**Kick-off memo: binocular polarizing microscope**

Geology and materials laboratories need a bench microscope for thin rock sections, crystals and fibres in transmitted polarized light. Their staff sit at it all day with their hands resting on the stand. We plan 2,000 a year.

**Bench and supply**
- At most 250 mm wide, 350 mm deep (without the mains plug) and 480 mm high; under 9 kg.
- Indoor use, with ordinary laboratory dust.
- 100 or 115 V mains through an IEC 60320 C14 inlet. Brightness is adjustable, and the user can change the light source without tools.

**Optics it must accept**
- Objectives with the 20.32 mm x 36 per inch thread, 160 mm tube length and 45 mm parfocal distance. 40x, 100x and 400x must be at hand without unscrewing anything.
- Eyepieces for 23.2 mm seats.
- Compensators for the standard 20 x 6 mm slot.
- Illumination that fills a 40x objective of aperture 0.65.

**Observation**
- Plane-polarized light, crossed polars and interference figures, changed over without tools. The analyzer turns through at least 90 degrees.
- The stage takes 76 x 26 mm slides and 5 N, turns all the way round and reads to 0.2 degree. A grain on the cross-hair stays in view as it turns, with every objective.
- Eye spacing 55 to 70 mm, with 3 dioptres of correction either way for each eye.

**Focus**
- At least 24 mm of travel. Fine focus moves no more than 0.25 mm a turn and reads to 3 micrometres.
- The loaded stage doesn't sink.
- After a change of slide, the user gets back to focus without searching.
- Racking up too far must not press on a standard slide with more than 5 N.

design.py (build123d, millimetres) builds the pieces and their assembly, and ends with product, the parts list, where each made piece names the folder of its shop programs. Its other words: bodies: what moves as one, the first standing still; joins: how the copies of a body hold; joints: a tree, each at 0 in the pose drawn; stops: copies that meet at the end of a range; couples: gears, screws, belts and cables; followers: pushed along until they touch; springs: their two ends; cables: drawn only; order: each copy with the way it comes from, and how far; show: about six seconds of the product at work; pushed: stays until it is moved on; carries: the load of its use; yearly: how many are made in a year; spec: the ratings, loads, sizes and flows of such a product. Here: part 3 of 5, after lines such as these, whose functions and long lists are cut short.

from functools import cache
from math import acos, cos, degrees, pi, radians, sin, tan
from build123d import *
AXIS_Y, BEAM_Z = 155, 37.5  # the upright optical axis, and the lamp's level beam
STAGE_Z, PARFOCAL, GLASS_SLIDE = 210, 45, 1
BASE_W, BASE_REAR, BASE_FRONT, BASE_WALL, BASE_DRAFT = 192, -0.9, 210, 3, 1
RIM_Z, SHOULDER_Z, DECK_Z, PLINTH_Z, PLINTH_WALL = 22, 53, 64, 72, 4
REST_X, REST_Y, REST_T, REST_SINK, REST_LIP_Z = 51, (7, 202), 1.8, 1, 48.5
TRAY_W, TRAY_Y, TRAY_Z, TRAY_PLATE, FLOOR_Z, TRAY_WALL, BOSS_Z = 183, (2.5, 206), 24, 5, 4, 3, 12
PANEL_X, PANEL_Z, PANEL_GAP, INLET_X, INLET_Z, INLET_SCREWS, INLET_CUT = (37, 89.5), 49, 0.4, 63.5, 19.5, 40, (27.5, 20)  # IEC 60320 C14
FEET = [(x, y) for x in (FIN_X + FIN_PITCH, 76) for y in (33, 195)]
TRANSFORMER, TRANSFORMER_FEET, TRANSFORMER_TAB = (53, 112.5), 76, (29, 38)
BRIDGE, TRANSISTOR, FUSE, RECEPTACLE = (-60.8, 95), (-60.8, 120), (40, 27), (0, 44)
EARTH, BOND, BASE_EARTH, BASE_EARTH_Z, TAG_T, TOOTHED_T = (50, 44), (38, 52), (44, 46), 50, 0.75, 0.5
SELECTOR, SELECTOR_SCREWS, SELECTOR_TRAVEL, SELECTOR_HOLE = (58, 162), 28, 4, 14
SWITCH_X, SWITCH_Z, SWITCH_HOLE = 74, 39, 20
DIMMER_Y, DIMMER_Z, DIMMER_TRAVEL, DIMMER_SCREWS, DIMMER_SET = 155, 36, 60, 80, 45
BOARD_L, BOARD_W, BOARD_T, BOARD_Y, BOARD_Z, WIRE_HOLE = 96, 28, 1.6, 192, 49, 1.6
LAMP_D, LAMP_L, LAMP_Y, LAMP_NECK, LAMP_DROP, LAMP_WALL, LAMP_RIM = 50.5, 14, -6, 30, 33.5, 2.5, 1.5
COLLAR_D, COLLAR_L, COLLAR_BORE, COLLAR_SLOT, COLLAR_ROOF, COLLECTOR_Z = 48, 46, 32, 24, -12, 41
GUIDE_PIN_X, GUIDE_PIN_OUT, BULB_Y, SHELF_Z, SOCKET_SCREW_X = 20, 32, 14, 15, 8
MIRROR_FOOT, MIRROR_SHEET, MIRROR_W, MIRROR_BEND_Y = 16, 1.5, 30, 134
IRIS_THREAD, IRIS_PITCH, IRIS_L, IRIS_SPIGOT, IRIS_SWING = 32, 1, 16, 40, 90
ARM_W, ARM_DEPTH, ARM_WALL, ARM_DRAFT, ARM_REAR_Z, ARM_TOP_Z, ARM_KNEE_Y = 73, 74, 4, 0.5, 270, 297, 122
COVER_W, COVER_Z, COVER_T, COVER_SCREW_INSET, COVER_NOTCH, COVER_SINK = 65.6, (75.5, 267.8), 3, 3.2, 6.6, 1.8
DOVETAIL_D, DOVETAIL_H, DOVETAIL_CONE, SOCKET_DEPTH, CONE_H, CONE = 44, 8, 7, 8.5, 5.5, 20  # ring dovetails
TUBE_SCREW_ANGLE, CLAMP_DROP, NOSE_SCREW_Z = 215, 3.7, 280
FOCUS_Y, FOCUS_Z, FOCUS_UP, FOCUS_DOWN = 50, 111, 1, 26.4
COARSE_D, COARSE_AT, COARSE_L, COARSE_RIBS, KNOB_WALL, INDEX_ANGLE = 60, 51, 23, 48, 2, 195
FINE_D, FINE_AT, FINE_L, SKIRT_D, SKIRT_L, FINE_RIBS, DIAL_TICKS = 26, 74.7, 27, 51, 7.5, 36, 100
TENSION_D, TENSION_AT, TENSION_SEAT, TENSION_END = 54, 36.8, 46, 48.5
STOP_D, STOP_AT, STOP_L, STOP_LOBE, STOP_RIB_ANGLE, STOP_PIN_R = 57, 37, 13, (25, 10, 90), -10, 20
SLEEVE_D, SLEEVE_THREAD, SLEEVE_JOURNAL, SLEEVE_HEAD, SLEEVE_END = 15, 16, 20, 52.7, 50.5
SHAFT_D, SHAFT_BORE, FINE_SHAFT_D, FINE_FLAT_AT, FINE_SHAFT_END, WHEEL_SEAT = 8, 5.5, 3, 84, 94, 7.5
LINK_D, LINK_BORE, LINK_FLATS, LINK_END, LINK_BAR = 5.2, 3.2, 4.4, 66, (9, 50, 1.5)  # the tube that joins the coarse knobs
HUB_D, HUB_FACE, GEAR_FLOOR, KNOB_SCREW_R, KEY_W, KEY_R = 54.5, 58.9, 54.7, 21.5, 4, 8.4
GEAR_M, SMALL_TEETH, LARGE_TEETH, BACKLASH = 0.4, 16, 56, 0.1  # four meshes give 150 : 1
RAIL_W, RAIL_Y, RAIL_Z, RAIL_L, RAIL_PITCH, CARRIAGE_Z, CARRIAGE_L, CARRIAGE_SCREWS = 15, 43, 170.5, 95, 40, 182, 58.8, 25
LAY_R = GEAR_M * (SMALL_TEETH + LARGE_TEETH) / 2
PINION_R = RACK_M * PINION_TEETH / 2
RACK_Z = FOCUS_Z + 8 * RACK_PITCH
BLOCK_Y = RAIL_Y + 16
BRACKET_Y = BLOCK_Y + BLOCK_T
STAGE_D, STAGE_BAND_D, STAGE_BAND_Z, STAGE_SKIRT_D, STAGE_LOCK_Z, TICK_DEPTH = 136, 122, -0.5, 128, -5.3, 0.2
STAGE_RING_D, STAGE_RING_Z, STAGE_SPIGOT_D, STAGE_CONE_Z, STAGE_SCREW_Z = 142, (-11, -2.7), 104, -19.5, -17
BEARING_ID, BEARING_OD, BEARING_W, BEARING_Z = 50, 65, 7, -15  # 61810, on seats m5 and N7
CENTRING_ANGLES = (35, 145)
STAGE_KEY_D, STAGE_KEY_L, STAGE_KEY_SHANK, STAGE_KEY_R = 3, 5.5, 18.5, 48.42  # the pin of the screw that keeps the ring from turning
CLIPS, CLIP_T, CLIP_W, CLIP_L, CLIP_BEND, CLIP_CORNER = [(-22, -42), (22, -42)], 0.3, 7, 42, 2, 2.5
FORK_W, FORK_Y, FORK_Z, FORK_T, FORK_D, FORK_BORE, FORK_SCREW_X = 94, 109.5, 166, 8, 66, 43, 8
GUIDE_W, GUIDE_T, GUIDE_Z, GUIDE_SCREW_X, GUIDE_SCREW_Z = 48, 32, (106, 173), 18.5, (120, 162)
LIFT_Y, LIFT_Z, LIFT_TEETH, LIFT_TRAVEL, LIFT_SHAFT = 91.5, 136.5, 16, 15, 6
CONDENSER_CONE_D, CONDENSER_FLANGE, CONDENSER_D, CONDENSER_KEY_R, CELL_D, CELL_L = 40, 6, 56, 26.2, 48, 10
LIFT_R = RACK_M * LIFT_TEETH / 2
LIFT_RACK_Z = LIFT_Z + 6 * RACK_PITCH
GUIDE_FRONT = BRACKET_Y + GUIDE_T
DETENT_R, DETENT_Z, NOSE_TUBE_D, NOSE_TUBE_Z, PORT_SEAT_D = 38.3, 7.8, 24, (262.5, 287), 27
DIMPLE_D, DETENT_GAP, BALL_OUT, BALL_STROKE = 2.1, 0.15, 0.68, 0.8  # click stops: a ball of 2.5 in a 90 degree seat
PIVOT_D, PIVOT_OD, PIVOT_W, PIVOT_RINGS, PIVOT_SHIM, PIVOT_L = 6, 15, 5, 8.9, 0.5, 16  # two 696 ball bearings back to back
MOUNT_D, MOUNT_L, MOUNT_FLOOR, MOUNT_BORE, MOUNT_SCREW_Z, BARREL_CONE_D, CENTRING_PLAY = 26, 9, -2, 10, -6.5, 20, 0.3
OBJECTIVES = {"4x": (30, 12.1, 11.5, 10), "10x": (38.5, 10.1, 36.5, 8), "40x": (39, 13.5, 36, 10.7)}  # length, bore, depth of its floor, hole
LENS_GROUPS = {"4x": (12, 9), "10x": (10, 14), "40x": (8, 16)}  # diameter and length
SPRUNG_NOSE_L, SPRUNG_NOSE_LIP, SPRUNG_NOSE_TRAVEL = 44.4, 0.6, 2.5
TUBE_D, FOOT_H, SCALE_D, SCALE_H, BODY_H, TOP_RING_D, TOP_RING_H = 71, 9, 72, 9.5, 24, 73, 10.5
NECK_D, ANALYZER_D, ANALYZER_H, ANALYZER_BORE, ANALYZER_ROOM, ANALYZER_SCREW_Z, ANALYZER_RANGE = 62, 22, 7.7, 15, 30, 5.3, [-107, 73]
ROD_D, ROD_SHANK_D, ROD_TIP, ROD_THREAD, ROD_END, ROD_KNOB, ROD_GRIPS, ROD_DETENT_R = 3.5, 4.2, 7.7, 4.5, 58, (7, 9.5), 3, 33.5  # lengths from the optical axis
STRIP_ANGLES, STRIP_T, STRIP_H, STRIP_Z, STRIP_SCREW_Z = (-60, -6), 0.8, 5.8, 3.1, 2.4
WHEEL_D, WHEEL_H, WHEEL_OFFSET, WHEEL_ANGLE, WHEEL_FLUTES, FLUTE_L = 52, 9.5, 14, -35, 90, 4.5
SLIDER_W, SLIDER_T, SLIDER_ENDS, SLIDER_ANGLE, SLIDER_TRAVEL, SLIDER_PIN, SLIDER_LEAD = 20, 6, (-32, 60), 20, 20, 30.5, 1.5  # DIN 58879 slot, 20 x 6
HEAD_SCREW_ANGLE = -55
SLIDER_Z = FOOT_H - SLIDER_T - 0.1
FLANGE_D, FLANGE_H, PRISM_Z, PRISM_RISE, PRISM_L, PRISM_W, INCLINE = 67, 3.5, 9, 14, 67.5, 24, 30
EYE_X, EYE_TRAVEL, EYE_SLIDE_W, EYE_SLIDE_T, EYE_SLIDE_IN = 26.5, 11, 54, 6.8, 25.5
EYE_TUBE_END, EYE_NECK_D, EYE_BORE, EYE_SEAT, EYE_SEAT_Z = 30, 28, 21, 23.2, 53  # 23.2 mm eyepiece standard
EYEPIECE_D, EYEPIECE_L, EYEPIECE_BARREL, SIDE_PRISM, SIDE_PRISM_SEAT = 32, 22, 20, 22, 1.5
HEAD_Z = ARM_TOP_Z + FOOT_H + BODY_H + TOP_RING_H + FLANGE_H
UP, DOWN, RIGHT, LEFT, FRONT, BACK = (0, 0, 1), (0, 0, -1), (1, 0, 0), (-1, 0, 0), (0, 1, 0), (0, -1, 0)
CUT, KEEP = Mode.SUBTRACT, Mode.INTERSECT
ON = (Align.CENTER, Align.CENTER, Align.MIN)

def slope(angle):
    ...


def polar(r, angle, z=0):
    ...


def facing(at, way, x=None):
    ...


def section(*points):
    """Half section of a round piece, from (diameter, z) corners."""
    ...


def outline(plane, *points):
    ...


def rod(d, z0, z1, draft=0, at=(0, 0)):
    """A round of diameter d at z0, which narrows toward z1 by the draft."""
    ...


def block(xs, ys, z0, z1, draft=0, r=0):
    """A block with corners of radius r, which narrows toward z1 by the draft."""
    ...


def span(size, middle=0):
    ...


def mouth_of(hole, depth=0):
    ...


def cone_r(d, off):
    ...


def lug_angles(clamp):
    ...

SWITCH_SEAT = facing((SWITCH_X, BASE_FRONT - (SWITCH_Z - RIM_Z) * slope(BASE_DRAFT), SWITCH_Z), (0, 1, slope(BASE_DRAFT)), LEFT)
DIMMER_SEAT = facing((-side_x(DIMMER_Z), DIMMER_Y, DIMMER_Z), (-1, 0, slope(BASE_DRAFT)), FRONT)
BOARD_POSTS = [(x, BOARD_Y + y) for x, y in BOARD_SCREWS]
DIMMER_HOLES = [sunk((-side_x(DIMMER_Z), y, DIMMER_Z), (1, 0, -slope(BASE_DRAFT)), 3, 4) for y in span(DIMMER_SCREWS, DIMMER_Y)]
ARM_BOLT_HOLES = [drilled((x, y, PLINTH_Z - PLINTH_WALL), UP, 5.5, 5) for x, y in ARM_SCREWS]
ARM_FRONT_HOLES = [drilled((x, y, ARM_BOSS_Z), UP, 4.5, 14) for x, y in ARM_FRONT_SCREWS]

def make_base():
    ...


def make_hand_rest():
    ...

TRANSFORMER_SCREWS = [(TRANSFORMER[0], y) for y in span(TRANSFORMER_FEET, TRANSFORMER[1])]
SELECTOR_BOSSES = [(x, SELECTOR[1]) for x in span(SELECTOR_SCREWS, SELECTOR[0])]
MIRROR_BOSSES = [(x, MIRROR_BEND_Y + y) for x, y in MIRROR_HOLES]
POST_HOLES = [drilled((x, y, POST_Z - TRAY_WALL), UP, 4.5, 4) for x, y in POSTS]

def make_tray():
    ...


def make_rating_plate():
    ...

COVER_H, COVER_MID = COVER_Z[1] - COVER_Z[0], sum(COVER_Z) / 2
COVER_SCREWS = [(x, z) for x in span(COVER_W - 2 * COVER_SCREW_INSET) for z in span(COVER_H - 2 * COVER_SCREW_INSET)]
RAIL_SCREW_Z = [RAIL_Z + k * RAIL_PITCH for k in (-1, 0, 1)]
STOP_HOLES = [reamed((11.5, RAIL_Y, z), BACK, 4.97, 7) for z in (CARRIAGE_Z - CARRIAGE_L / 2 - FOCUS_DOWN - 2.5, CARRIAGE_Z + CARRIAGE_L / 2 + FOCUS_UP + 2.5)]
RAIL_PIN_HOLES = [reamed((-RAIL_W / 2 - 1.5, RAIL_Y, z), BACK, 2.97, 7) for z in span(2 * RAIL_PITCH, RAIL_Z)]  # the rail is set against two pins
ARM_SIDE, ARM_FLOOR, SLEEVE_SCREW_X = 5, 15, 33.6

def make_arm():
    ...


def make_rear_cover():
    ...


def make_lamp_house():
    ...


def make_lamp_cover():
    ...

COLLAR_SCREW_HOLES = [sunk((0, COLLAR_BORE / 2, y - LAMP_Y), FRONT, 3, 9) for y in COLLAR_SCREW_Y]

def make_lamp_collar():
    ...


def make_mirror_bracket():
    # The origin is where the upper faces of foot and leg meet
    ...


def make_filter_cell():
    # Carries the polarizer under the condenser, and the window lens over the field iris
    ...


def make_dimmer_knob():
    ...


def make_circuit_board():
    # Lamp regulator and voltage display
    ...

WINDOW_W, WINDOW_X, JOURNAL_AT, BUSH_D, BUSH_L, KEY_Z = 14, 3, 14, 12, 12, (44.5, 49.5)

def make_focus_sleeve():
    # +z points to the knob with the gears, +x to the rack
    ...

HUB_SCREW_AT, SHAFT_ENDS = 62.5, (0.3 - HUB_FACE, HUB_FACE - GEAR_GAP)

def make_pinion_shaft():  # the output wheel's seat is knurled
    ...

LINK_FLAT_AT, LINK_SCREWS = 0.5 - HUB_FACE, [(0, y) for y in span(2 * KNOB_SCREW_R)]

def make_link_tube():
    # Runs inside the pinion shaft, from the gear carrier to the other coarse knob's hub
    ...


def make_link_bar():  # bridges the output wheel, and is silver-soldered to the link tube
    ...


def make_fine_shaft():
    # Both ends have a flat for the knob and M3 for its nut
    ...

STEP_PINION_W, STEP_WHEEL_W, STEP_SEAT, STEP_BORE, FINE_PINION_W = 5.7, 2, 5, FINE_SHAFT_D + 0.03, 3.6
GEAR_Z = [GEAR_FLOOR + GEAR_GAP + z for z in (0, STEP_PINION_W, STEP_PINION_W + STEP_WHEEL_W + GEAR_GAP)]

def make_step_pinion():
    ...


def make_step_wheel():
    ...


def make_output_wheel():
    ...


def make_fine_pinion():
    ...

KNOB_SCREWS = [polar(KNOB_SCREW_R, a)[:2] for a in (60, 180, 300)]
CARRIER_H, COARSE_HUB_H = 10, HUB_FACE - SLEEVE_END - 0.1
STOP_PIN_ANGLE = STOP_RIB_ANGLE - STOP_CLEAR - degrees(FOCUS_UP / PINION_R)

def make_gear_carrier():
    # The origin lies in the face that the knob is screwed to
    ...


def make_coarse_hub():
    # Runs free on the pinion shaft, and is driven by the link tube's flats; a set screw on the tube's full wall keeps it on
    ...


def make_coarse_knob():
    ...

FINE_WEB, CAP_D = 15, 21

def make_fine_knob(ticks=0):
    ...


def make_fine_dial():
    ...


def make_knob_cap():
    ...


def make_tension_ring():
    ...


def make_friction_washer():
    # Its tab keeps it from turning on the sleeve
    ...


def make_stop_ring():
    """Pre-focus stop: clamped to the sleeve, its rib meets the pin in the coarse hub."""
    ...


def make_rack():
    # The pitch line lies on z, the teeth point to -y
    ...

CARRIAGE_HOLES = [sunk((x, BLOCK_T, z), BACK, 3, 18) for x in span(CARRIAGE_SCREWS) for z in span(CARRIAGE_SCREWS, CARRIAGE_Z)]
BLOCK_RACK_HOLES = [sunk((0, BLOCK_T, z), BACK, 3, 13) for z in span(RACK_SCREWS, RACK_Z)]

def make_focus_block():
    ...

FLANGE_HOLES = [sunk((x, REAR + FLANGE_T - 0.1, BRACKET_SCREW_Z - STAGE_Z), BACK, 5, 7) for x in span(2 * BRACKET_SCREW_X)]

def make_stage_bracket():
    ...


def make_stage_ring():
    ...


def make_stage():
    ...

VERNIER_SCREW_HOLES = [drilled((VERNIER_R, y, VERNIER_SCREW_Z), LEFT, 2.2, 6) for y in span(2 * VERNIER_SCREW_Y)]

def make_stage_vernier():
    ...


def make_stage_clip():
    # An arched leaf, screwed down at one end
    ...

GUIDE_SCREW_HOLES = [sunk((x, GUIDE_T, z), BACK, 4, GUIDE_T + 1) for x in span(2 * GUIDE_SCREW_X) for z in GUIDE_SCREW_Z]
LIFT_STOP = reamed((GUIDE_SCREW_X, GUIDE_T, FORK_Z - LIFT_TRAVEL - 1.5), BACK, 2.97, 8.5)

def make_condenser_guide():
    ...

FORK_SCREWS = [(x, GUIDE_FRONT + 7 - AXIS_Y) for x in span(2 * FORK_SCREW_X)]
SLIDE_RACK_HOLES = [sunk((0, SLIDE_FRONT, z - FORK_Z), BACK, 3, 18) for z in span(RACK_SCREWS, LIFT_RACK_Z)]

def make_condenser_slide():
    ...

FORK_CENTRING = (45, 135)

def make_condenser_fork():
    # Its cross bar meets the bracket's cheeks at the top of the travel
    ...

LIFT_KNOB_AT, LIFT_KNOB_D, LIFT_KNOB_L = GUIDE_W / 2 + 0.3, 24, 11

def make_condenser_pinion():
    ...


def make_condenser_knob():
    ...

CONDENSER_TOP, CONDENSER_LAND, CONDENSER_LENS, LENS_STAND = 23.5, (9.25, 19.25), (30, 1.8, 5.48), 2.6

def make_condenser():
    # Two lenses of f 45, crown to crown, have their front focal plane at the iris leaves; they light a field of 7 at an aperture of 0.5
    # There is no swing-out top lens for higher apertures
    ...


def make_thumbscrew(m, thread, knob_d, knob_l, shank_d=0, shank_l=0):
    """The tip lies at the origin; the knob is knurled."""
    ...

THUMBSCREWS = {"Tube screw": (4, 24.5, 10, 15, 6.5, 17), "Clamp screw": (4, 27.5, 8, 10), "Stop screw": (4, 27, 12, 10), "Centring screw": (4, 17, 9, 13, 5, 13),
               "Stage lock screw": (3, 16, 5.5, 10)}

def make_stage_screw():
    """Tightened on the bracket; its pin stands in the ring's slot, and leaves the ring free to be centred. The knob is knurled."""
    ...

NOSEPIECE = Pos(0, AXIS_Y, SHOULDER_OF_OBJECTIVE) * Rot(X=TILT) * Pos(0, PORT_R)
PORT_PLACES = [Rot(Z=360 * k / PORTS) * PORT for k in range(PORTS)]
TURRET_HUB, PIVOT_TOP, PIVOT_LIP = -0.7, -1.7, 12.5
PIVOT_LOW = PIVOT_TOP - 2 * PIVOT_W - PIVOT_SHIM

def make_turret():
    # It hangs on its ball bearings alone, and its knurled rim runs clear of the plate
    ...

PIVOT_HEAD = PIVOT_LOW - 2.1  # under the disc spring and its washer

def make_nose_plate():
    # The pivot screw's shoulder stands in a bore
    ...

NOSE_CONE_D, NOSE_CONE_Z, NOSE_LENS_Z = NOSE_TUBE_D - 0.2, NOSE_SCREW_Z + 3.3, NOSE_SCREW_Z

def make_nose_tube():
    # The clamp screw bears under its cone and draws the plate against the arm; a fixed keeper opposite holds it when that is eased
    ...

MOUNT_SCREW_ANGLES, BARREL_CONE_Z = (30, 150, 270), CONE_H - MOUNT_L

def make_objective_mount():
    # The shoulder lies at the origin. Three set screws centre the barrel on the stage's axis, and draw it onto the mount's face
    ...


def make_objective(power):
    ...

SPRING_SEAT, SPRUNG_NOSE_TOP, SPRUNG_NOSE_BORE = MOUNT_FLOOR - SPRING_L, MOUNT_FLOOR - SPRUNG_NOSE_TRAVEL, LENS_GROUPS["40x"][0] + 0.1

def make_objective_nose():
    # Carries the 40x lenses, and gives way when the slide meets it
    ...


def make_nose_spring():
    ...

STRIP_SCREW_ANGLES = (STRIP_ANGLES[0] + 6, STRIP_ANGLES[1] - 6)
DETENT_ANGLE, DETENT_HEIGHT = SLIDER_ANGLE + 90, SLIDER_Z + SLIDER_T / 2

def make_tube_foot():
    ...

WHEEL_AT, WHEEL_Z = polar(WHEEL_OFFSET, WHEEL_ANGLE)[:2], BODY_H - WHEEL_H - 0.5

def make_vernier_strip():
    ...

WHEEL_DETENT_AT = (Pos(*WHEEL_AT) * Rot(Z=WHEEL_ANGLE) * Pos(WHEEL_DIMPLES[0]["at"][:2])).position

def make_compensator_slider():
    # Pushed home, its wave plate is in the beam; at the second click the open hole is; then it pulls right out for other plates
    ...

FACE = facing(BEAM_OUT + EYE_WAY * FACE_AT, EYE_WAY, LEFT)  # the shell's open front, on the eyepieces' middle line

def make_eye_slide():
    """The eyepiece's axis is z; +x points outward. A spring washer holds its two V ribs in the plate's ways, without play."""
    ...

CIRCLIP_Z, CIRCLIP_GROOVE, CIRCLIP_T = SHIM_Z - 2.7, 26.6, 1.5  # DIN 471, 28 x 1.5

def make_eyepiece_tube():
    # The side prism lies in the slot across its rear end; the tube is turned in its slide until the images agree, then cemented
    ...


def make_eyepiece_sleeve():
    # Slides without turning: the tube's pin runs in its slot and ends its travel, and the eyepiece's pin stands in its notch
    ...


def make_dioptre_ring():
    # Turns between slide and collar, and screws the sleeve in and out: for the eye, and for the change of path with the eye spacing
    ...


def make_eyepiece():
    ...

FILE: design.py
# ---------------------------------------------------------------- bought parts

SCREWS = {
    "Arm screw": "ISO4762 M5x10", "Arm front screw": "ISO4762 M4x20", "Earth screw": "ISO7045 M4x10",
    "Tray screw": "ISO4762 M4x10", "Cover screw": "ISO7045 M2.5x6", "Foot screw": "ISO7045 M3x8",
    "Chassis screw": "ISO7045 M3x6", "Bridge screw": "ISO7045 M3x16", "Transistor screw": "ISO7045 M3x10", "Board screw": "ISO7045 M3x8",
    "Inlet screw": "ISO10642 M3x8", "Dimmer screw": "ISO10642 M3x6", "Collar screw": "ISO10642 M3x16", "Socket screw": "TAPPING 2.2x16",
    "Rail screw": "ISO4762 M3x10", "Carriage screw": "ISO10642 M3x20", "Rack screw": "ISO10642 M3x16", "Slide screw": "ISO10642 M3x20", "Knob screw": "ISO10642 M3x20",
    "Sleeve set screw": "ISO4026 M3x8", "Set screw": "ISO4026 M3x5", "Head set screw": "ISO4026 M3x12", "Bracket screw": "ISO10642 M5x16",
    "Guide screw": "ISO10642 M4x40", "Fork screw": "ISO4762 M3x16", "Vernier screw": "ISO7045 M2x8", "Clip screw": "ISO7045 M3x6",
    "Tube body screw": "ISO10642 M3x16", "Strip screw": "ISO7045 M2x4", "Flange screw": "ISO10642 M3x8", "Plate screw": "ISO10642 M2x6",
    "Link screw": "ISO7045 M3x6", "Lug screw": "ISO4026 M3x12", "Keeper screw": "ISO4026 M4x20", "Mount screw": "ISO4026 M2.5x4",
    "Guide pin": "ISO2338 4x40", "Travel pin": "ISO2338 5x16", "Gear pin": "ISO2338 3x24", "Stop pin": "ISO2338 3x12", "Rail pin": "ISO2338 3x8",
    "Wheel pin": "ISO2338 4x14", "Slider pin": "ISO2338 2x6", "Condenser pin": "ISO2338 2x6", "Key pin": "ISO2338 2x3",
}
HEADS = {"ISO4762": {3: (5.5, 3), 4: (7, 4), 5: (8.5, 5)}, "ISO7045": {2: (4, 1.6), 2.5: (5, 2.1), 3: (5.6, 2.4), 4: (8, 3.1)}, "TAPPING": {2.2: (4.2, 1.8)}}


@cache
def make_screw(name):
    """A standard screw or dowel; a dowel stands on z = 0, a screw points down from it."""
    standard, size = SCREWS[name].split()
    m, length = map(float, size.lstrip("M").split("x"))
    shank, top = [(0, -length), (0.77 * m, -length), (m, 0.12 * m - length)], 0
    if standard in HEADS:
        d, top = HEADS[standard][m]
        head = [(m, 0), (d, 0), (d, 0.9 * top), (0.9 * d, top)] if standard == "ISO4762" else [(m, 0), (d, 0), (d, 0.45 * top), (0.6 * d, top)]
    else:
        head = [(m, -0.62 * m), (2.24 * m, 0)] if standard == "ISO10642" else [(m, 0)]
    with BuildPart() as screw:
        if standard == "ISO2338":
            Cylinder(m / 2, length, align=ON)
            chamfer(screw.edges().filter_by(GeomType.CIRCLE), 0.1 * m)
        else:
            revolve(section(*shank, *head, (0, top)))
            with BuildSketch(Plane.XY.offset(top)):
                if standard in ("ISO7045", "TAPPING"):
                    Rectangle(m, m / 4)
                    Rectangle(m / 4, m)
                else:
                    RegularPolygon(m * (0.28 if standard == "ISO4026" else 0.42), 6)
            extrude(amount=-0.45 * m, mode=CUT)
    return screw.part


def make_ring(inner, outer, z0, z1):
    """Bushes, bearing rings and flat glass."""
    with BuildPart() as ring:
        revolve(section((inner, z0), (outer, z0), (outer, z1), (inner, z1)))
    return ring.part


def make_lens(d, edge, bulge):
    with BuildPart() as lens:
        with BuildSketch(Plane.XZ):
            with BuildLine():
                Polyline((0, edge + bulge), (0, 0), (d / 2, 0), (d / 2, edge))
                TangentArc((0, edge + bulge), (d / 2, edge), tangent=(1, 0))
            make_face()
        revolve()
    return lens.part


def make_nut():
    with BuildPart() as nut:
        with BuildSketch():
            RegularPolygon(2.75, 6, major_radius=False)
            Circle(1.5, mode=CUT)
        extrude(amount=2.4)
        revolve(section((3, 2.4), (5.2, 2.4), (5.2, 3.6), (4.4, 4), (3, 4)))
    return nut.part


WAVE_WASHERS = {  # bore, outside, thickness, fitted height, waves; free, they stand 1.8, 2.1, 1.1, 1.2 and 1.7 high
    "Tension washer": (20.3, 28, 0.3, 0.9, 3), "Slide washer": (28.3, 36, 0.3, 1.2, 3), "Lift washer": (8.2, 14, 0.15, 0.6, 3), "Fine washer": (3.4, 6.2, 0.1, 0.7, 2),
    "Scale washer": (62.4, 70, 0.4, 0.7, 4)}


def make_wave_washer(name):
    inner, outer, t, high, waves = WAVE_WASHERS[name]
    rim = lambda d: Edge.make_spline([polar(d / 2, a, (high - t) * (1 + cos(radians(waves * a))) / 2) for a in range(0, 360, 10)], periodic=True)
    with BuildPart() as washer:
        extrude(Face.make_surface_from_curves(rim(inner), rim(outer)), t, dir=UP)
    return washer.part


def make_disc_spring():  # pressed from 0.8 to 0.5
    with BuildPart() as disc:
        revolve(section((6.2, 0.15), (12.5, 0), (12.5, 0.35), (6.2, 0.5)))
    return disc.part


def make_circlip():
    with BuildPart() as clip:
        with BuildSketch():
            Circle(CIRCLIP_GROOVE / 2 + 3.2)
            Circle(CIRCLIP_GROOVE / 2, mode=CUT)
            Rectangle(4.2, 20, align=(Align.CENTER, Align.MAX), mode=CUT)
        extrude(amount=CIRCLIP_T)
    return clip.part


def make_pivot_outer_ring():
    with BuildPart() as ring:
        bore, w = PIVOT_RINGS + 0.05, PIVOT_W
        revolve(section((bore, 0.4), (PIVOT_LIP, 0.4), (PIVOT_LIP, 0), (PIVOT_OD, 0), (PIVOT_OD, w), (PIVOT_LIP, w), (PIVOT_LIP, w - 0.4), (bore, w - 0.4)))
    return ring.part


def make_polarizer_screw():
    with BuildPart() as screw:
        revolve(section((0, -10), (2.3, -10), (3, -9.65), (3, 0), (12, 0), (12, 2.5), (0, 2.5)))
    return screw.part


def make_pivot_screw():
    with BuildPart() as screw:
        revolve(section((0, 4.5), (10, 4.5), (10, 0), (5.98, 0), (5.98, -PIVOT_L), (5, -PIVOT_L), (5, -PIVOT_L - 9.5), (0, -PIVOT_L - 9.5)))
        with BuildSketch(Plane.XY.offset(4.5)):
            RegularPolygon(1.5, 6, major_radius=False)
        extrude(amount=-2.4, mode=CUT)
    return screw.part


def make_plunger(m, length, nose, collar=0):
    with BuildPart() as body:
        add(rod(m, -length, 0))
        add([rod(nose + 0.1, -0.75, 0), rod(max(nose, collar) + 0.1, -0.7 * length, -0.75), block(span(m), span(0.15 * m), -length, 0.18 * m - length)], mode=CUT)
    return body.part


def make_plunger_ball(d, out):
    with BuildPart() as ball:
        with Locations((0, 0, out - d / 2)):
            Sphere(d / 2)
    return ball.part


def make_plunger_pin():
    with BuildPart() as pin:
        add([rod(2.4, -0.75, 2.3), rod(3.1, -1.75, -0.75)])
        fillet(pin.edges().sort_by(Axis.Z)[-1], 1)
    return pin.part


def rail_section(length, play):
    x = RAIL_W / 2 + play
    half = [(x, -play), (x, 4.5), (x - 1.2, 5.8), (x - 1.2, 6.8), (x, 8), (x, 10 + play)]
    return Solid.extrude(outline(Plane.XY.offset(-length / 2), *half, *[(-x, y) for x, y in half[::-1]]), (0, 0, length))


def make_rail():
    with BuildPart() as rail:
        add(rail_section(RAIL_L, 0))
        with Locations(*[facing((0, 10, z - RAIL_Z), FRONT) for z in RAIL_SCREW_Z]):
            CounterBoreHole(1.75, 3, 4.5)
    return rail.part


def make_carriage():
    with BuildPart() as carriage:
        add([block(span(32), (4, 16), *span(43.4)), block(span(31), (4, 15.4), *span(CARRIAGE_L))])
        add(rail_section(CARRIAGE_L, 0.05), mode=CUT)
        add([facing((x, 16, z), BACK) * rod(3, 0, 4) for x in span(CARRIAGE_SCREWS) for z in span(CARRIAGE_SCREWS)], mode=CUT)
    return carriage.part

def make_iris():
    with BuildPart() as iris:
        d = IRIS_SPIGOT
        revolve(section((28, 4.5), (IRIS_THREAD, 4.5), (IRIS_THREAD, 0), (46, 0), (46, -1), (d, -1), (d, -9), (46, -9), (46, -10), (d, -10), (d, -11.4),
                        (d - 2, -11.4), (d - 2, -14.6), (d, -14.6), (d, -IRIS_L), (28, -IRIS_L), (28, -5.2), (20, -5.2), (20, -4.8), (28, -4.8)))
    return iris.part


FOOT_WEB = 1.2


def make_rubber_foot():
    with BuildPart() as foot:
        revolve(section((3.3, 0), (12, 0), (11, -FLOOR_Z), (6.8, -FLOOR_Z), (6.8, -FOOT_WEB), (3.3, -FOOT_WEB)))
    return foot.part


def make_inlet():
    pins = [(-7, -2), (7, -2), (0, 2)]
    with BuildPart() as inlet:
        with BuildSketch():
            Polygon((-12, -11), (12, -11), (25.6, 0), (12, 11), (-12, 11), (-25.6, 0), align=None)
            fillet(vertices().filter_by(lambda v: abs(v.X) < 20), 3)
            RectangleRounded(31, 24, 4)
            SlotOverall(50, 10)
            Rectangle(50, 30, mode=KEEP)
        extrude(amount=3)
        add([block(span(30.5), span(23), 3, 4.5, r=4), block(span(27.1), span(19.6), 0, -16, r=2.3)])
        extrude(outline(Plane.XY.offset(-12), (-12.3, -8.3), (12.3, -8.3), (12.3, 3.3), (7.3, 8.3), (-7.3, 8.3), (-12.3, 3.3)), 17, dir=UP, mode=CUT)
        add([block(span(2, x), span(4, y), -12, 2) for x, y in pins] + [block(span(0.8, x), span(4.8, y), -16, -24) for x, y in pins])
        with Locations(*[(x, 0, 3) for x in span(INLET_SCREWS)]):
            CounterSinkHole(1.7, 3.36, counter_sink_angle=90)
    return inlet.part


def make_switch():
    with BuildPart() as body:
        add([rod(23, 0, 2), rod(SWITCH_HOLE - 0.3, -14, 0), *[block(span(4.8), span(0.8, y), -14, -22) for y in span(7)]])
        extrude(outline(Plane.XZ, (-10.4, -2.35), (-9.4, -13), (9.4, -13), (10.4, -2.35)), 2.5, both=True)
        Sphere(8.5, mode=CUT)
    return body.part


def make_rocker():
    with BuildPart() as rocker:
        Sphere(8.3)
        extrude(outline(Plane.YZ, (-9, -4), (9, -4), (9, 5), (0, 1.8), (-9, 1.8)), 9, both=True, mode=KEEP)
    return rocker.part


DIMMER_PINS = (-36, 32.5, 36.5)


def make_dimmer():
    run = DIMMER_TRAVEL + 4
    with BuildPart() as body:
        add([block(span(88), span(9), 0, -1), block(span(76), span(9), 0, -7), *[block(span(0.8, x), span(0.4), -7, -10.5) for x in DIMMER_PINS]])
        add([block(span(run + 4), span(7), -1, -5.4), block(span(run + 1), span(1.8), 0, -2), *[rod(3, -1, 0, at=(x, 0)) for x in span(DIMMER_SCREWS)]], mode=CUT)
    return body.part


def make_dimmer_lever():
    with BuildPart() as lever:
        add([block(span(8), span(6.8), -3.5, -1.1), block(span(4), span(1.2), -3.5, 15)])
    return lever.part


def make_selector():
    with BuildPart() as body:
        add([block(span(35), span(12), 0, 1), block(span(21), span(12), 0, 10), *[block(span(0.8, x), span(2.8), 10, 16) for x in (-6, 0, 6)]])
        add([block(span(5 + SELECTOR_TRAVEL), span(5.2), 0, 2), block(span(14), span(8), 1, 5), *[rod(3.2, 0, 1, at=(x, 0)) for x in span(SELECTOR_SCREWS)]], mode=CUT)
    return body.part


def make_selector_lever():
    with BuildPart() as lever:
        add([block(span(5), span(5), -5, 2), block(span(9), span(7.8), 1.1, 4.9)])
    return lever.part


def make_transformer():
    with BuildPart() as unit:
        reach, z = TRANSFORMER_TAB
        add([block(span(20), span(TRANSFORMER_FEET + 7), 0, 1), block(span(20), span(68), 0, 32), block(span(55), span(66), 9, 32), block(span(37), span(44), 1, 41, r=4)])
        add([block(span(2.8, x), (s * 22, s * reach), *span(0.8, z)) for s, xs in ((1, (-10, 0, 10)), (-1, (-10, 0))) for x in xs])
        add([rod(3.4, 0, 1, at=(0, y)) for y in span(TRANSFORMER_FEET)], mode=CUT)
    return unit.part


def make_bridge():
    with BuildPart() as unit:
        add([block(span(28.6), span(28.6), 0, 11, r=2), *[block(span(6.3, x), span(0.8, y), 11, 21) for x in span(18) for y in span(18)]])
        Hole(1.9)
    return unit.part


def make_transistor():
    with BuildPart() as unit:
        add([block(span(15.5), (-4.5, 22), 0, 5.5), *[block(span(1, x), (22, 36), 2.5, 3.2) for x in (-5.45, 0, 5.45)]])
        Hole(1.8)
    return unit.part


def make_fuse_holder():
    with BuildPart() as unit:
        add([block((-5, 4), span(8), 0, 1.5), block((-14, -4), span(28), 0, 11, r=1), *[block(span(4.8, -9), span(0.8, y), 11, 17) for y in span(22)]])
        Hole(1.6)
    return unit.part


def make_earth_tag():
    with BuildPart() as tag:
        add([rod(8, 0, TAG_T), block((0, 8), span(3), 0, TAG_T), facing((0, 0, 1.65), RIGHT) * rod(4.3, 7, 17)])
        Hole(2.15)
    return tag.part


def make_lamp_socket():
    with BuildPart() as socket:
        add([block(span(22), span(14), 0, 10), *[facing((x, 7, 5), FRONT) * rod(2.5, 0, 11) for x in span(8)]])
        add([rod(2.4, 0, 10, at=(x, 0)) for x in span(2 * SOCKET_SCREW_X)] + [rod(0.75, 2.5, 10, at=(x, 0)) for x in span(4)], mode=CUT)
    return socket.part


def make_bulb():
    with BuildPart() as bulb:
        revolve(section((0, 0), (7, 0), (7, 5), (9, 7), (9, 19), (3, 22), (0, 23)))
        add([rod(0.75, -7, 0, at=(x, 0)) for x in span(4)])  # G4
    return bulb.part


def make_receptacle():
    with BuildPart() as unit:
        add([block(span(22), (-19, -5), 0, 12), block(span(9), (-5, 4), 0, 1.5), *[block(span(0.8, x), (-5, 1), 5, 9) for x in span(17)]])
        add([facing((x, -19, SHELF_Z + 5 - BOSS_Z), FRONT) * rod(2.5, 0, 9) for x in span(8)] + [rod(3.2, 0, 2)], mode=CUT)
    return unit.part


def make_mirror():
    with BuildPart() as glass:
        add(block(span(28), span(36), 0, 2))
    return glass.part


def make_inclining_prism():
    rise = PRISM_L * cos(radians(INCLINE))
    with BuildPart() as prism:
        extrude(outline(Plane.YZ, (8, 0), (PRISM_L, 0), polar(rise, INCLINE)[:2], (8, 8 * slope(INCLINE))), PRISM_W / 2, both=True)
    return prism.part


def make_splitter():
    with BuildPart() as prism:
        add(block(span(SIDE_PRISM), span(SIDE_PRISM), 0, SIDE_PRISM))
    return prism.part


def make_side_prism():
    with BuildPart() as prism:
        extrude(outline(Plane.XZ, (-SIDE_PRISM / 2, 0), (SIDE_PRISM / 2, 0), (-SIDE_PRISM / 2, -SIDE_PRISM)), SIDE_PRISM / 2, both=True)
    return prism.part


# ---------------------------------------------------------------- assembly

def on_axis(z, turn=0):
    return Pos(0, AXIS_Y, z) * Rot(Z=turn)


def pointing_in(r, angle, z):
    """The place of a thumbscrew or set screw whose origin lies at radius r."""
    return facing(polar(r, angle, z), polar(1, angle))


def screws(name, place, holes):
    return [place * mouth_of(hole) * make_screw(name) for hole in holes]


FLIP = Rot(X=180)
LAMP, COLLAR = facing((0, LAMP_Y, BEAM_Z), BACK, RIGHT), facing((0, LAMP_Y, BEAM_Z), FRONT, LEFT)
COVER, INLET = facing((0, COVER_T, COVER_MID), BACK, RIGHT), facing((INLET_X, 0, INLET_Z), BACK, RIGHT)
DIMMER = DIMMER_SEAT * Pos(Z=-BASE_WALL)
DIMMER_LEVER = DIMMER * Pos(DIMMER_SET - DIMMER_TRAVEL / 2)
MIRROR_BRACKET = Pos(0, MIRROR_BEND_Y, BOSS_Z + MIRROR_SHEET)
GEAR_SIDE, STOP_SIDE = facing((0, FOCUS_Y, FOCUS_Z), LEFT, FRONT), facing((0, FOCUS_Y, FOCUS_Z), RIGHT, FRONT)
CARRIER, HUB, STOP_RING = GEAR_SIDE * Pos(Z=HUB_FACE), STOP_SIDE * Pos(Z=HUB_FACE), STOP_SIDE * Pos(Z=STOP_AT)
GEARS = [GEAR_SIDE * Pos(x, 0, z) for x, z in zip((LAY_R, 0, LAY_R), GEAR_Z)]
FINE_KNOBS = [side * Pos(Z=FINE_AT) for side in (GEAR_SIDE, STOP_SIDE)]
BLOCK, GUIDE, SLIDE = Pos(0, BLOCK_Y), Pos(0, BRACKET_Y), Pos(0, GUIDE_FRONT, FORK_Z)
STAGE, STAGE_RING, FORK, LIFT = on_axis(STAGE_Z), on_axis(STAGE_Z, 180), on_axis(FORK_Z), facing((0, LIFT_Y, LIFT_Z), RIGHT, FRONT)
IRISES = [on_axis(DECK_Z) * FLIP, on_axis(FORK_Z - CONDENSER_FLANGE)]
CELLS = [place * Pos(Z=6 - IRIS_L) * turn for place, turn in zip(IRISES, (FLIP, Rot(Y=180)))]
PLUNGERS = [(STAGE, cone_r(STAGE_SPIGOT_D, STAGE_SCREW_Z - STAGE_CONE_Z), STAGE_SCREW_Z), (FORK, cone_r(CONDENSER_CONE_D, 2.5), FORK_T / 2)]
PLUNGER_PLACES = [place * facing((0, -r - 1.68, z), FRONT) for place, r, z in PLUNGERS]
STAGE_TIP, CONDENSER_TIP = cone_r(STAGE_SPIGOT_D, STAGE_SCREW_Z - 1 - STAGE_CONE_Z), cone_r(CONDENSER_CONE_D, 1.5)
TURRET_DETENT = NOSEPIECE * Pos(0, DETENT_R, DETENT_Z + DETENT_GAP) * FLIP
PIVOTS = [NOSEPIECE * Pos(Z=z) for z in (PIVOT_TOP - PIVOT_W, PIVOT_LOW)]
MOUNTS = [NOSEPIECE * place for place in PORT_PLACES]
# Where a screw's flat tip, half its diameter off its axis, meets a cone
MOUNT_TIP, LUG_TIP = cone_r(BARREL_CONE_D, BARREL_CONE_Z - MOUNT_SCREW_Z - 0.96), cone_r(DOVETAIL_D, DOVETAIL_CONE - CLAMP_DROP - 1.15)
CLAMP_TIP, KEEPER_TIP = (cone_r(NOSE_CONE_D, NOSE_CONE_Z - NOSE_SCREW_Z - half) for half in (1, 1.54))
PORT_POWERS = ["10x", "4x", "10x", "40x"]
FOOT, BODY = on_axis(ARM_TOP_Z), on_axis(ARM_TOP_Z + FOOT_H)
TOP_RING, WHEEL = BODY * Pos(Z=BODY_H), BODY * Pos(*WHEEL_AT, WHEEL_Z) * Rot(Z=WHEEL_ANGLE)
SLIDER = FOOT * Pos(Z=SLIDER_Z) * Rot(Z=SLIDER_ANGLE)
SLIDER_DETENT = FOOT * pointing_in(SLIDER_W / 2 + DETENT_GAP, DETENT_ANGLE, DETENT_HEIGHT) * FLIP
WHEEL_DETENT = BODY * Pos(WHEEL_DETENT_AT) * Pos(Z=WHEEL_Z + WHEEL_H + DETENT_GAP) * FLIP
DETENTS = {"turret ball": TURRET_DETENT, "slider ball": SLIDER_DETENT, "wheel ball": WHEEL_DETENT}
ROD_DETENT, ROD_BALL_OUT = BODY * facing((-ROD_DETENT_R, ROD_D / 2 + 0.1, ANALYZER_SCREW_Z), BACK), 0.36
HEAD_FLANGE, HEAD = on_axis(HEAD_Z - FLANGE_H), on_axis(HEAD_Z)
FRONT_PLATE = HEAD * FACE
EYES = [FRONT_PLATE * Rot(Z=a) * Pos(EYE_X) for a in (0, 180)]
EYEPIECES = [eye * Pos(Z=EYE_SEAT_Z) for eye in EYES]
LENS_BACK = 5.32  # from a doublet's rear face to the circle of its crown that rests on the land
TAGS = [seat * Pos(Z=TOOTHED_T) for seat in (Pos(*EARTH, BOSS_Z), Pos(*BOND, BOSS_Z) * Rot(Z=100), facing((*BASE_EARTH, BASE_EARTH_Z), DOWN, FRONT))]


def ports(power):
    return [place for place, fitted in zip(MOUNTS, PORT_POWERS) if fitted == power]


def make_lens_group(power):
    d, high = LENS_GROUPS[power]
    return make_lens(d, high - 1, 1)


def lens_seats(power):
    # The 4x group stands 39 from the specimen, a fifth of the way to its image
    depth = SPRUNG_NOSE_L - SPRUNG_NOSE_LIP if power == "40x" else OBJECTIVES[power][2]
    return [place * Pos(Z=-depth) for place in ports(power)]


if __name__ == "__main__":
    rest, foot, iris, cell, knob, cap = make_hand_rest(), make_rubber_foot(), make_iris(), make_filter_cell(), make_coarse_knob(), make_knob_cap()
    pinion, wheel, rack = make_step_pinion(), make_step_wheel(), make_rack()
    wave, clip, slide, tube, eyepiece, achromat = make_wave_washer("Slide washer"), make_stage_clip(), make_eye_slide(), make_eyepiece_tube(), make_eyepiece(), make_lens(20, 5, 2.1)
    mount, sleeve, dioptre = make_objective_mount(), make_eyepiece_sleeve(), make_dioptre_ring()
    thumb = {name: make_thumbscrew(*sizes) for name, sizes in THUMBSCREWS.items()}
    chassis = [(*at, 1) for at in TRANSFORMER_SCREWS + SELECTOR_BOSSES] + [(*at, 1.5) for at in (*MIRROR_BOSSES, FUSE, RECEPTACLE)]
    assembly = Compound(children=[
        Location() * make_base(),  # Base-1
        *[Pos(0, sum(REST_Y) / 2) * Rot(Z=a) * rest for a in (0, 180)],  # Hand rest
        Location() * make_tray(),  # Tray-1
        *screws("Tray screw", Location(), POST_HOLES),  # Tray screw
        *[Pos(*at, FLOOR_Z) * foot for at in FEET],  # Foot
        *[Pos(*at, FLOOR_Z - FOOT_WEB) * FLIP * make_screw("Foot screw") for at in FEET],  # Foot screw
        INLET * make_inlet(),  # Mains inlet-1
        *[INLET * Pos(x, 0, 3) * make_screw("Inlet screw") for x in span(INLET_SCREWS)],  # Inlet screw
        INLET * Pos(0, 21) * make_rating_plate(),  # Rating plate-1
        Pos(*TRANSFORMER, BOSS_Z) * make_transformer(),  # Transformer-1
        Pos(*FUSE, BOSS_Z) * make_fuse_holder(),  # Fuse holder-1
        *[place * make_ring(4.3, 8, -TOOTHED_T, 0) for place in TAGS],  # Toothed washer
        *[place * make_earth_tag() for place in TAGS],  # Earth tag
        *[place * make_ring(4.1, 7.6, TAG_T, TAG_T + 0.9) for place in TAGS],  # Lock washer
        *[place * Pos(Z=TAG_T + 0.9) * make_screw("Earth screw") for place in TAGS],  # Earth screw
        Pos(*RECEPTACLE, BOSS_Z) * make_receptacle(),  # Lamp receptacle-1
        Pos(*SELECTOR, BOSS_Z) * make_selector(),  # Voltage selector-1
        Pos(*SELECTOR, BOSS_Z) * Pos(-SELECTOR_TRAVEL / 2) * make_selector_lever(),  # Selector lever-1
        *[Pos(x, y, BOSS_Z + t) * make_screw("Chassis screw") for x, y, t in chassis],  # Chassis screw
        Pos(*BRIDGE, TRAY_Z) * make_bridge(),  # Bridge rectifier-1
        Pos(*BRIDGE, TRAY_Z + 11) * make_screw("Bridge screw"),  # Bridge screw-1
        Pos(*TRANSISTOR, TRAY_Z) * make_transistor(),  # Power transistor-1
        Pos(*TRANSISTOR, TRAY_Z + 5.5) * make_screw("Transistor screw"),  # Transistor screw-1

        SWITCH_SEAT * make_switch(),  # Power switch-1
        SWITCH_SEAT * make_rocker(),  # Switch rocker-1
        DIMMER * make_dimmer(),  # Dimmer-1
        DIMMER_LEVER * make_dimmer_lever(),  # Dimmer lever-1
        DIMMER_LEVER * Pos(Z=5) * make_dimmer_knob(),  # Dimmer knob-1
        *screws("Dimmer screw", Location(), DIMMER_HOLES),  # Dimmer screw
        Pos(0, BOARD_Y, BOARD_Z) * make_circuit_board(),  # Circuit board-1
        *[Pos(*at, BOARD_Z) * FLIP * make_screw("Board screw") for at in BOARD_POSTS],  # Board screw
        LAMP * make_lamp_house(),  # Lamp house-1
        LAMP * Pos(Z=LAMP_L - 2) * make_lamp_cover(),  # Lamp cover-1
        *[LAMP * Pos(x, 0, -GUIDE_PIN_OUT) * make_screw("Guide pin") for x in span(2 * GUIDE_PIN_X)],  # Guide pin
        Pos(0, BULB_Y, SHELF_Z) * make_lamp_socket(),  # Lamp socket-1
        *[Pos(x, BULB_Y, SHELF_Z + 10) * make_screw("Socket screw") for x in span(2 * SOCKET_SCREW_X)],  # Socket screw
        Pos(0, BULB_Y, SHELF_Z + 10) * make_bulb(),  # Bulb-1
        COLLAR * make_lamp_collar(),  # Lamp collar-1
        *screws("Collar screw", COLLAR, COLLAR_SCREW_HOLES),  # Collar screw
        COLLAR * Pos(Z=COLLECTOR_Z) * make_lens(20, 1.6, 4.7),  # Collector lens-1
        MIRROR_BRACKET * make_mirror_bracket(),  # Mirror bracket-1
        MIRROR_BRACKET * Rot(X=45) * Pos(0, 32) * make_mirror(),  # Mirror-1
        on_axis(DECK_Z - 6) * make_ring(0, 38, -2, 0),  # Diffuser-1
        *[place * iris for place in IRISES],  # Iris
        *[place * make_ring(IRIS_SPIGOT + 0.1, 50, -8.95, -1.05) for place in IRISES],  # Iris ring
        *[place * cell for place in CELLS],  # Filter cell
        CELLS[0] * Pos(Z=7.5) * make_lens(25, 1.7, 1.5),  # Window lens-1
        CELLS[1] * make_ring(0, 25, 7.5, 9.5),  # Polarizer-1
        Location() * make_arm(),  # Arm-1
        *screws("Arm screw", Location(), ARM_BOLT_HOLES),  # Arm screw
        *screws("Arm front screw", Location(), ARM_FRONT_HOLES),  # Arm front screw
        COVER * make_rear_cover(),  # Rear cover-1
        *[COVER * Pos(*at, COVER_T - COVER_SINK) * make_screw("Cover screw") for at in COVER_SCREWS],  # Cover screw
        GEAR_SIDE * make_focus_sleeve(),  # Focus sleeve-1
        *[facing((x, FOCUS_Y + SLEEVE_D / 2 + 8, FOCUS_Z), FRONT) * make_screw("Sleeve set screw") for x in span(2 * SLEEVE_SCREW_X)],  # Sleeve set screw
        GEAR_SIDE * Pos(Z=-SLEEVE_END) * make_ring(SHAFT_D, BUSH_D, 0, BUSH_L),  # Bush-1
        GEAR_SIDE * make_pinion_shaft(),  # Pinion shaft-1
        GEAR_SIDE * make_link_tube(),  # Link tube-1
        CARRIER * make_link_bar(),  # Link bar-1
        *[CARRIER * Pos(*at, LINK_BAR[2]) * make_screw("Link screw") for at in LINK_SCREWS],  # Link screw
        GEAR_SIDE * make_fine_shaft(),  # Fine shaft-1
        GEAR_SIDE * Pos(Z=TENSION_AT) * make_tension_ring(),  # Tension ring-1
        GEAR_SIDE * Pos(Z=TENSION_SEAT) * make_wave_washer("Tension washer"),  # Tension washer-1
        CARRIER * Pos(Z=-CARRIER_H - 2) * make_friction_washer(),  # Friction washer-1
        CARRIER * make_gear_carrier(),  # Gear carrier-1
        CARRIER * Pos(LAY_R, 0, 0.6 - CARRIER_H) * make_screw("Gear pin"),  # Gear pin-1
        GEAR_SIDE * Pos(Z=GEAR_Z[0]) * Rot(Z=180 / LARGE_TEETH) * make_output_wheel(),  # Output wheel-1
        *[place * pinion for place in GEARS],  # Step pinion
        *[place * Pos(Z=STEP_PINION_W) * Rot(Z=180 / LARGE_TEETH) * wheel for place in GEARS],  # Step wheel
        GEAR_SIDE * Pos(Z=GEAR_Z[2] + STEP_PINION_W) * make_fine_pinion(),  # Fine pinion-1
        STOP_RING * make_stop_ring(),  # Stop ring-1
        STOP_RING * pointing_in(SLEEVE_D / 2, STOP_RIB_ANGLE, STOP_L / 2) * thumb["Stop screw"],  # Stop screw-1
        HUB * make_coarse_hub(),  # Coarse hub-1
        HUB * Pos(*polar(STOP_PIN_R, STOP_PIN_ANGLE, -COARSE_HUB_H - 5)) * make_screw("Stop pin"),  # Stop pin-1
        HUB * pointing_in(LINK_D / 2 + 5, 90, HUB_SCREW_AT - HUB_FACE) * make_screw("Set screw"),  # Set screw-1
        *[side * Pos(Z=COARSE_AT) * knob for side in (GEAR_SIDE, STOP_SIDE)],  # Coarse knob
        *[side * Pos(*at, COARSE_AT + COARSE_L) * make_screw("Knob screw") for side in (GEAR_SIDE, STOP_SIDE) for at in KNOB_SCREWS],  # Knob screw
        FINE_KNOBS[0] * Pos(Z=-0.7) * make_wave_washer("Fine washer"),  # Fine washer-1
        FINE_KNOBS[0] * make_fine_dial(),  # Fine dial-1
        FINE_KNOBS[1] * make_fine_knob(),  # Fine knob-1
        *[place * Pos(Z=FINE_WEB) * make_nut() for place in FINE_KNOBS],  # Knob nut
        *[place * Pos(Z=FINE_L) * cap for place in FINE_KNOBS],  # Knob cap
        Pos(0, RAIL_Y, RAIL_Z) * make_rail(),  # Rail-1
        *[facing((0, RAIL_Y + 5.5, z), FRONT) * make_screw("Rail screw") for z in RAIL_SCREW_Z],  # Rail screw
        *[mouth_of(hole, 5) * make_screw("Rail pin") for hole in RAIL_PIN_HOLES],  # Rail pin
        *[mouth_of(hole, 4.5) * make_screw("Travel pin") for hole in STOP_HOLES],  # Travel pin
        Pos(0, RAIL_Y, CARRIAGE_Z) * make_carriage(),  # Carriage-1
        BLOCK * make_focus_block(),  # Focus block-1
        *screws("Carriage screw", BLOCK, CARRIAGE_HOLES),  # Carriage screw
        Pos(0, FOCUS_Y + PINION_R, RACK_Z) * rack,  # Rack-1
        Pos(0, LIFT_Y + LIFT_R, LIFT_RACK_Z) * rack,  # Rack-2
        *screws("Rack screw", BLOCK, BLOCK_RACK_HOLES),  # Rack screw
        *screws("Slide screw", SLIDE, SLIDE_RACK_HOLES),  # Slide screw
        GUIDE * make_condenser_guide(),  # Condenser guide-1
        *screws("Guide screw", GUIDE, GUIDE_SCREW_HOLES),  # Guide screw
        GUIDE * mouth_of(LIFT_STOP, 6) * make_screw("Stop pin"),  # Stop pin-2
        LIFT * make_condenser_pinion(),  # Condenser pinion-1
        LIFT * Pos(Z=GUIDE_W / 2) * make_wave_washer("Lift washer"),  # Lift washer-1
        LIFT * Pos(Z=LIFT_KNOB_AT) * make_condenser_knob(),  # Condenser knob-1
        LIFT * pointing_in(7.5, 0, LIFT_KNOB_AT + LIFT_KNOB_L / 2) * make_screw("Set screw"),  # Set screw-2
        CELLS[0] * pointing_in(CELL_D / 2, 90, 3) * make_screw("Set screw"),  # Set screw-3
        CELLS[1] * pointing_in(CELL_D / 2 + 5, 90, 3) * make_polarizer_screw(),  # Polarizer screw-1
        SLIDE * make_condenser_slide(),  # Condenser slide-1
        FORK * make_condenser_fork(),  # Condenser fork-1
        *[FORK * Pos(*at, FORK_T) * make_screw("Fork screw") for at in FORK_SCREWS],  # Fork screw
        FORK * make_condenser(),  # Condenser-1
        FORK * Pos(0, CONDENSER_KEY_R, -3) * make_screw("Condenser pin"),  # Condenser pin-1
        FORK * Pos(Z=CONDENSER_LAND[1] + LENS_STAND) * FLIP * make_lens(*CONDENSER_LENS),  # Condenser lens-1
        FORK * Pos(Z=CONDENSER_LAND[0] - LENS_STAND) * make_lens(*CONDENSER_LENS),  # Condenser lens-2
        *[place * make_plunger(5, 18, 2.4, 3.1) for place in PLUNGER_PLACES],  # Spring plunger
        *[place * Pos(Z=-0.7) * make_plunger_pin() for place in PLUNGER_PLACES],  # Plunger pin
        STAGE * make_stage_bracket(),  # Stage bracket-1
        *screws("Bracket screw", STAGE, FLANGE_HOLES),  # Bracket screw
        STAGE * pointing_in(STAGE_KEY_R, 0, STAGE_SCREW_Z) * make_stage_screw(),  # Stage screw-1
        *[STAGE * pointing_in(STAGE_TIP, a, STAGE_SCREW_Z) * thumb["Centring screw"] for a in CENTRING_ANGLES],  # Centring screw
        *[FORK * pointing_in(CONDENSER_TIP, a, FORK_T / 2) * thumb["Centring screw"] for a in FORK_CENTRING],  # Centring screw
        STAGE_RING * make_stage_ring(),  # Stage ring-1
        STAGE_RING * make_stage_vernier(),  # Stage vernier-1
        *screws("Vernier screw", STAGE_RING, VERNIER_SCREW_HOLES),  # Vernier screw
        STAGE_RING * pointing_in(STAGE_SKIRT_D / 2, 0, STAGE_LOCK_Z) * thumb["Stage lock screw"],  # Stage lock screw-1
        STAGE * Pos(Z=BEARING_Z) * make_ring(57.55, BEARING_OD, 0, BEARING_W),  # Bearing outer ring-1
        STAGE * Pos(Z=BEARING_Z) * make_ring(BEARING_ID, 57.5, 0, BEARING_W),  # Bearing inner ring-1
        STAGE * make_stage(),  # Stage-1
        *[STAGE * Pos(*at) * clip for at in CLIPS],  # Stage clip
        *[STAGE * Pos(*at, CLIP_T) * make_screw("Clip screw") for at in CLIPS],  # Clip screw
        NOSEPIECE * make_nose_plate(),  # Nose plate-1
        on_axis(NOSE_CONE_Z) * make_nose_tube(),  # Nose tube-1
        on_axis(NOSE_LENS_Z) * make_lens(18, 4, -0.6),  # Nose lens-1
        on_axis(0) * pointing_in(CLAMP_TIP, 0, NOSE_SCREW_Z) * thumb["Clamp screw"],  # Clamp screw-1
        on_axis(0) * pointing_in(KEEPER_TIP + 20, 180, NOSE_SCREW_Z) * make_screw("Keeper screw"),  # Keeper screw-1
        NOSEPIECE * make_turret(),  # Turret-1
        *[place * make_pivot_outer_ring() for place in PIVOTS],  # Pivot outer ring
        *[place * make_ring(PIVOT_D, PIVOT_RINGS, 0, PIVOT_W) for place in PIVOTS],  # Pivot inner ring
        PIVOTS[0] * make_ring(9.1, PIVOT_OD - 0.1, -PIVOT_SHIM, 0),  # Pivot shim-1
        PIVOTS[1] * Pos(Z=-0.5) * make_disc_spring(),  # Disc spring-1
        NOSEPIECE * Pos(Z=PIVOT_HEAD) * make_ring(6.4, 18, 0, 1.6),  # Pivot washer-1
        NOSEPIECE * Pos(Z=PIVOT_HEAD) * FLIP * make_pivot_screw(),  # Pivot screw-1
        *[place * make_plunger(4, 9, 2.5) for place in DETENTS.values()],  # Turret detent
        *[place * make_plunger_ball(2.5, BALL_OUT) for place in DETENTS.values()],  # Turret ball
        *[place * mount for place in MOUNTS],  # Objective mount

        *[place * pointing_in(MOUNT_TIP + 4, a, MOUNT_SCREW_Z) * make_screw("Mount screw") for place in MOUNTS for a in MOUNT_SCREW_ANGLES],  # Mount screw
        ports("40x")[0] * make_objective_nose(),  # Objective nose-1
        ports("40x")[0] * Pos(Z=SPRING_SEAT) * make_nose_spring(),  # Nose spring-1
        *[place * make_objective("4x") for place in ports("4x")],  # Objective 4x
        *[place * make_objective("10x") for place in ports("10x")],  # Objective 10x
        *[place * make_objective("40x") for place in ports("40x")],  # Objective 40x
        *[place * make_lens_group("4x") for place in lens_seats("4x")],  # Lens group 4x
        *[place * make_lens_group("10x") for place in lens_seats("10x")],  # Lens group 10x
        *[place * make_lens_group("40x") for place in lens_seats("40x")],  # Lens group 40x
        FOOT * make_tube_foot(),  # Tube foot-1
        FOOT * pointing_in(cone_r(DOVETAIL_D, DOVETAIL_CONE - CLAMP_DROP - 1), TUBE_SCREW_ANGLE, -CLAMP_DROP) * thumb["Tube screw"],  # Tube screw-1
        *[place * pointing_in(LUG_TIP + 12, a, -CLAMP_DROP) * make_screw("Lug screw") for place, clamp in ((FOOT, TUBE_SCREW_ANGLE), (HEAD_FLANGE, HEAD_SCREW_ANGLE)) for a in lug_angles(clamp)],  # Lug screw
        FOOT * Pos(Z=STRIP_Z) * make_vernier_strip(),  # Vernier strip-1
        *[FOOT * pointing_in(TUBE_D / 2 + STRIP_T, a, STRIP_Z + STRIP_SCREW_Z) * make_screw("Strip screw") for a in STRIP_SCREW_ANGLES],  # Strip screw
        SLIDER * make_compensator_slider(),  # Compensator slider-1
        SLIDER * Pos(SLIDER_PIN, 0, -1.1) * make_screw("Slider pin"),  # Slider pin-1
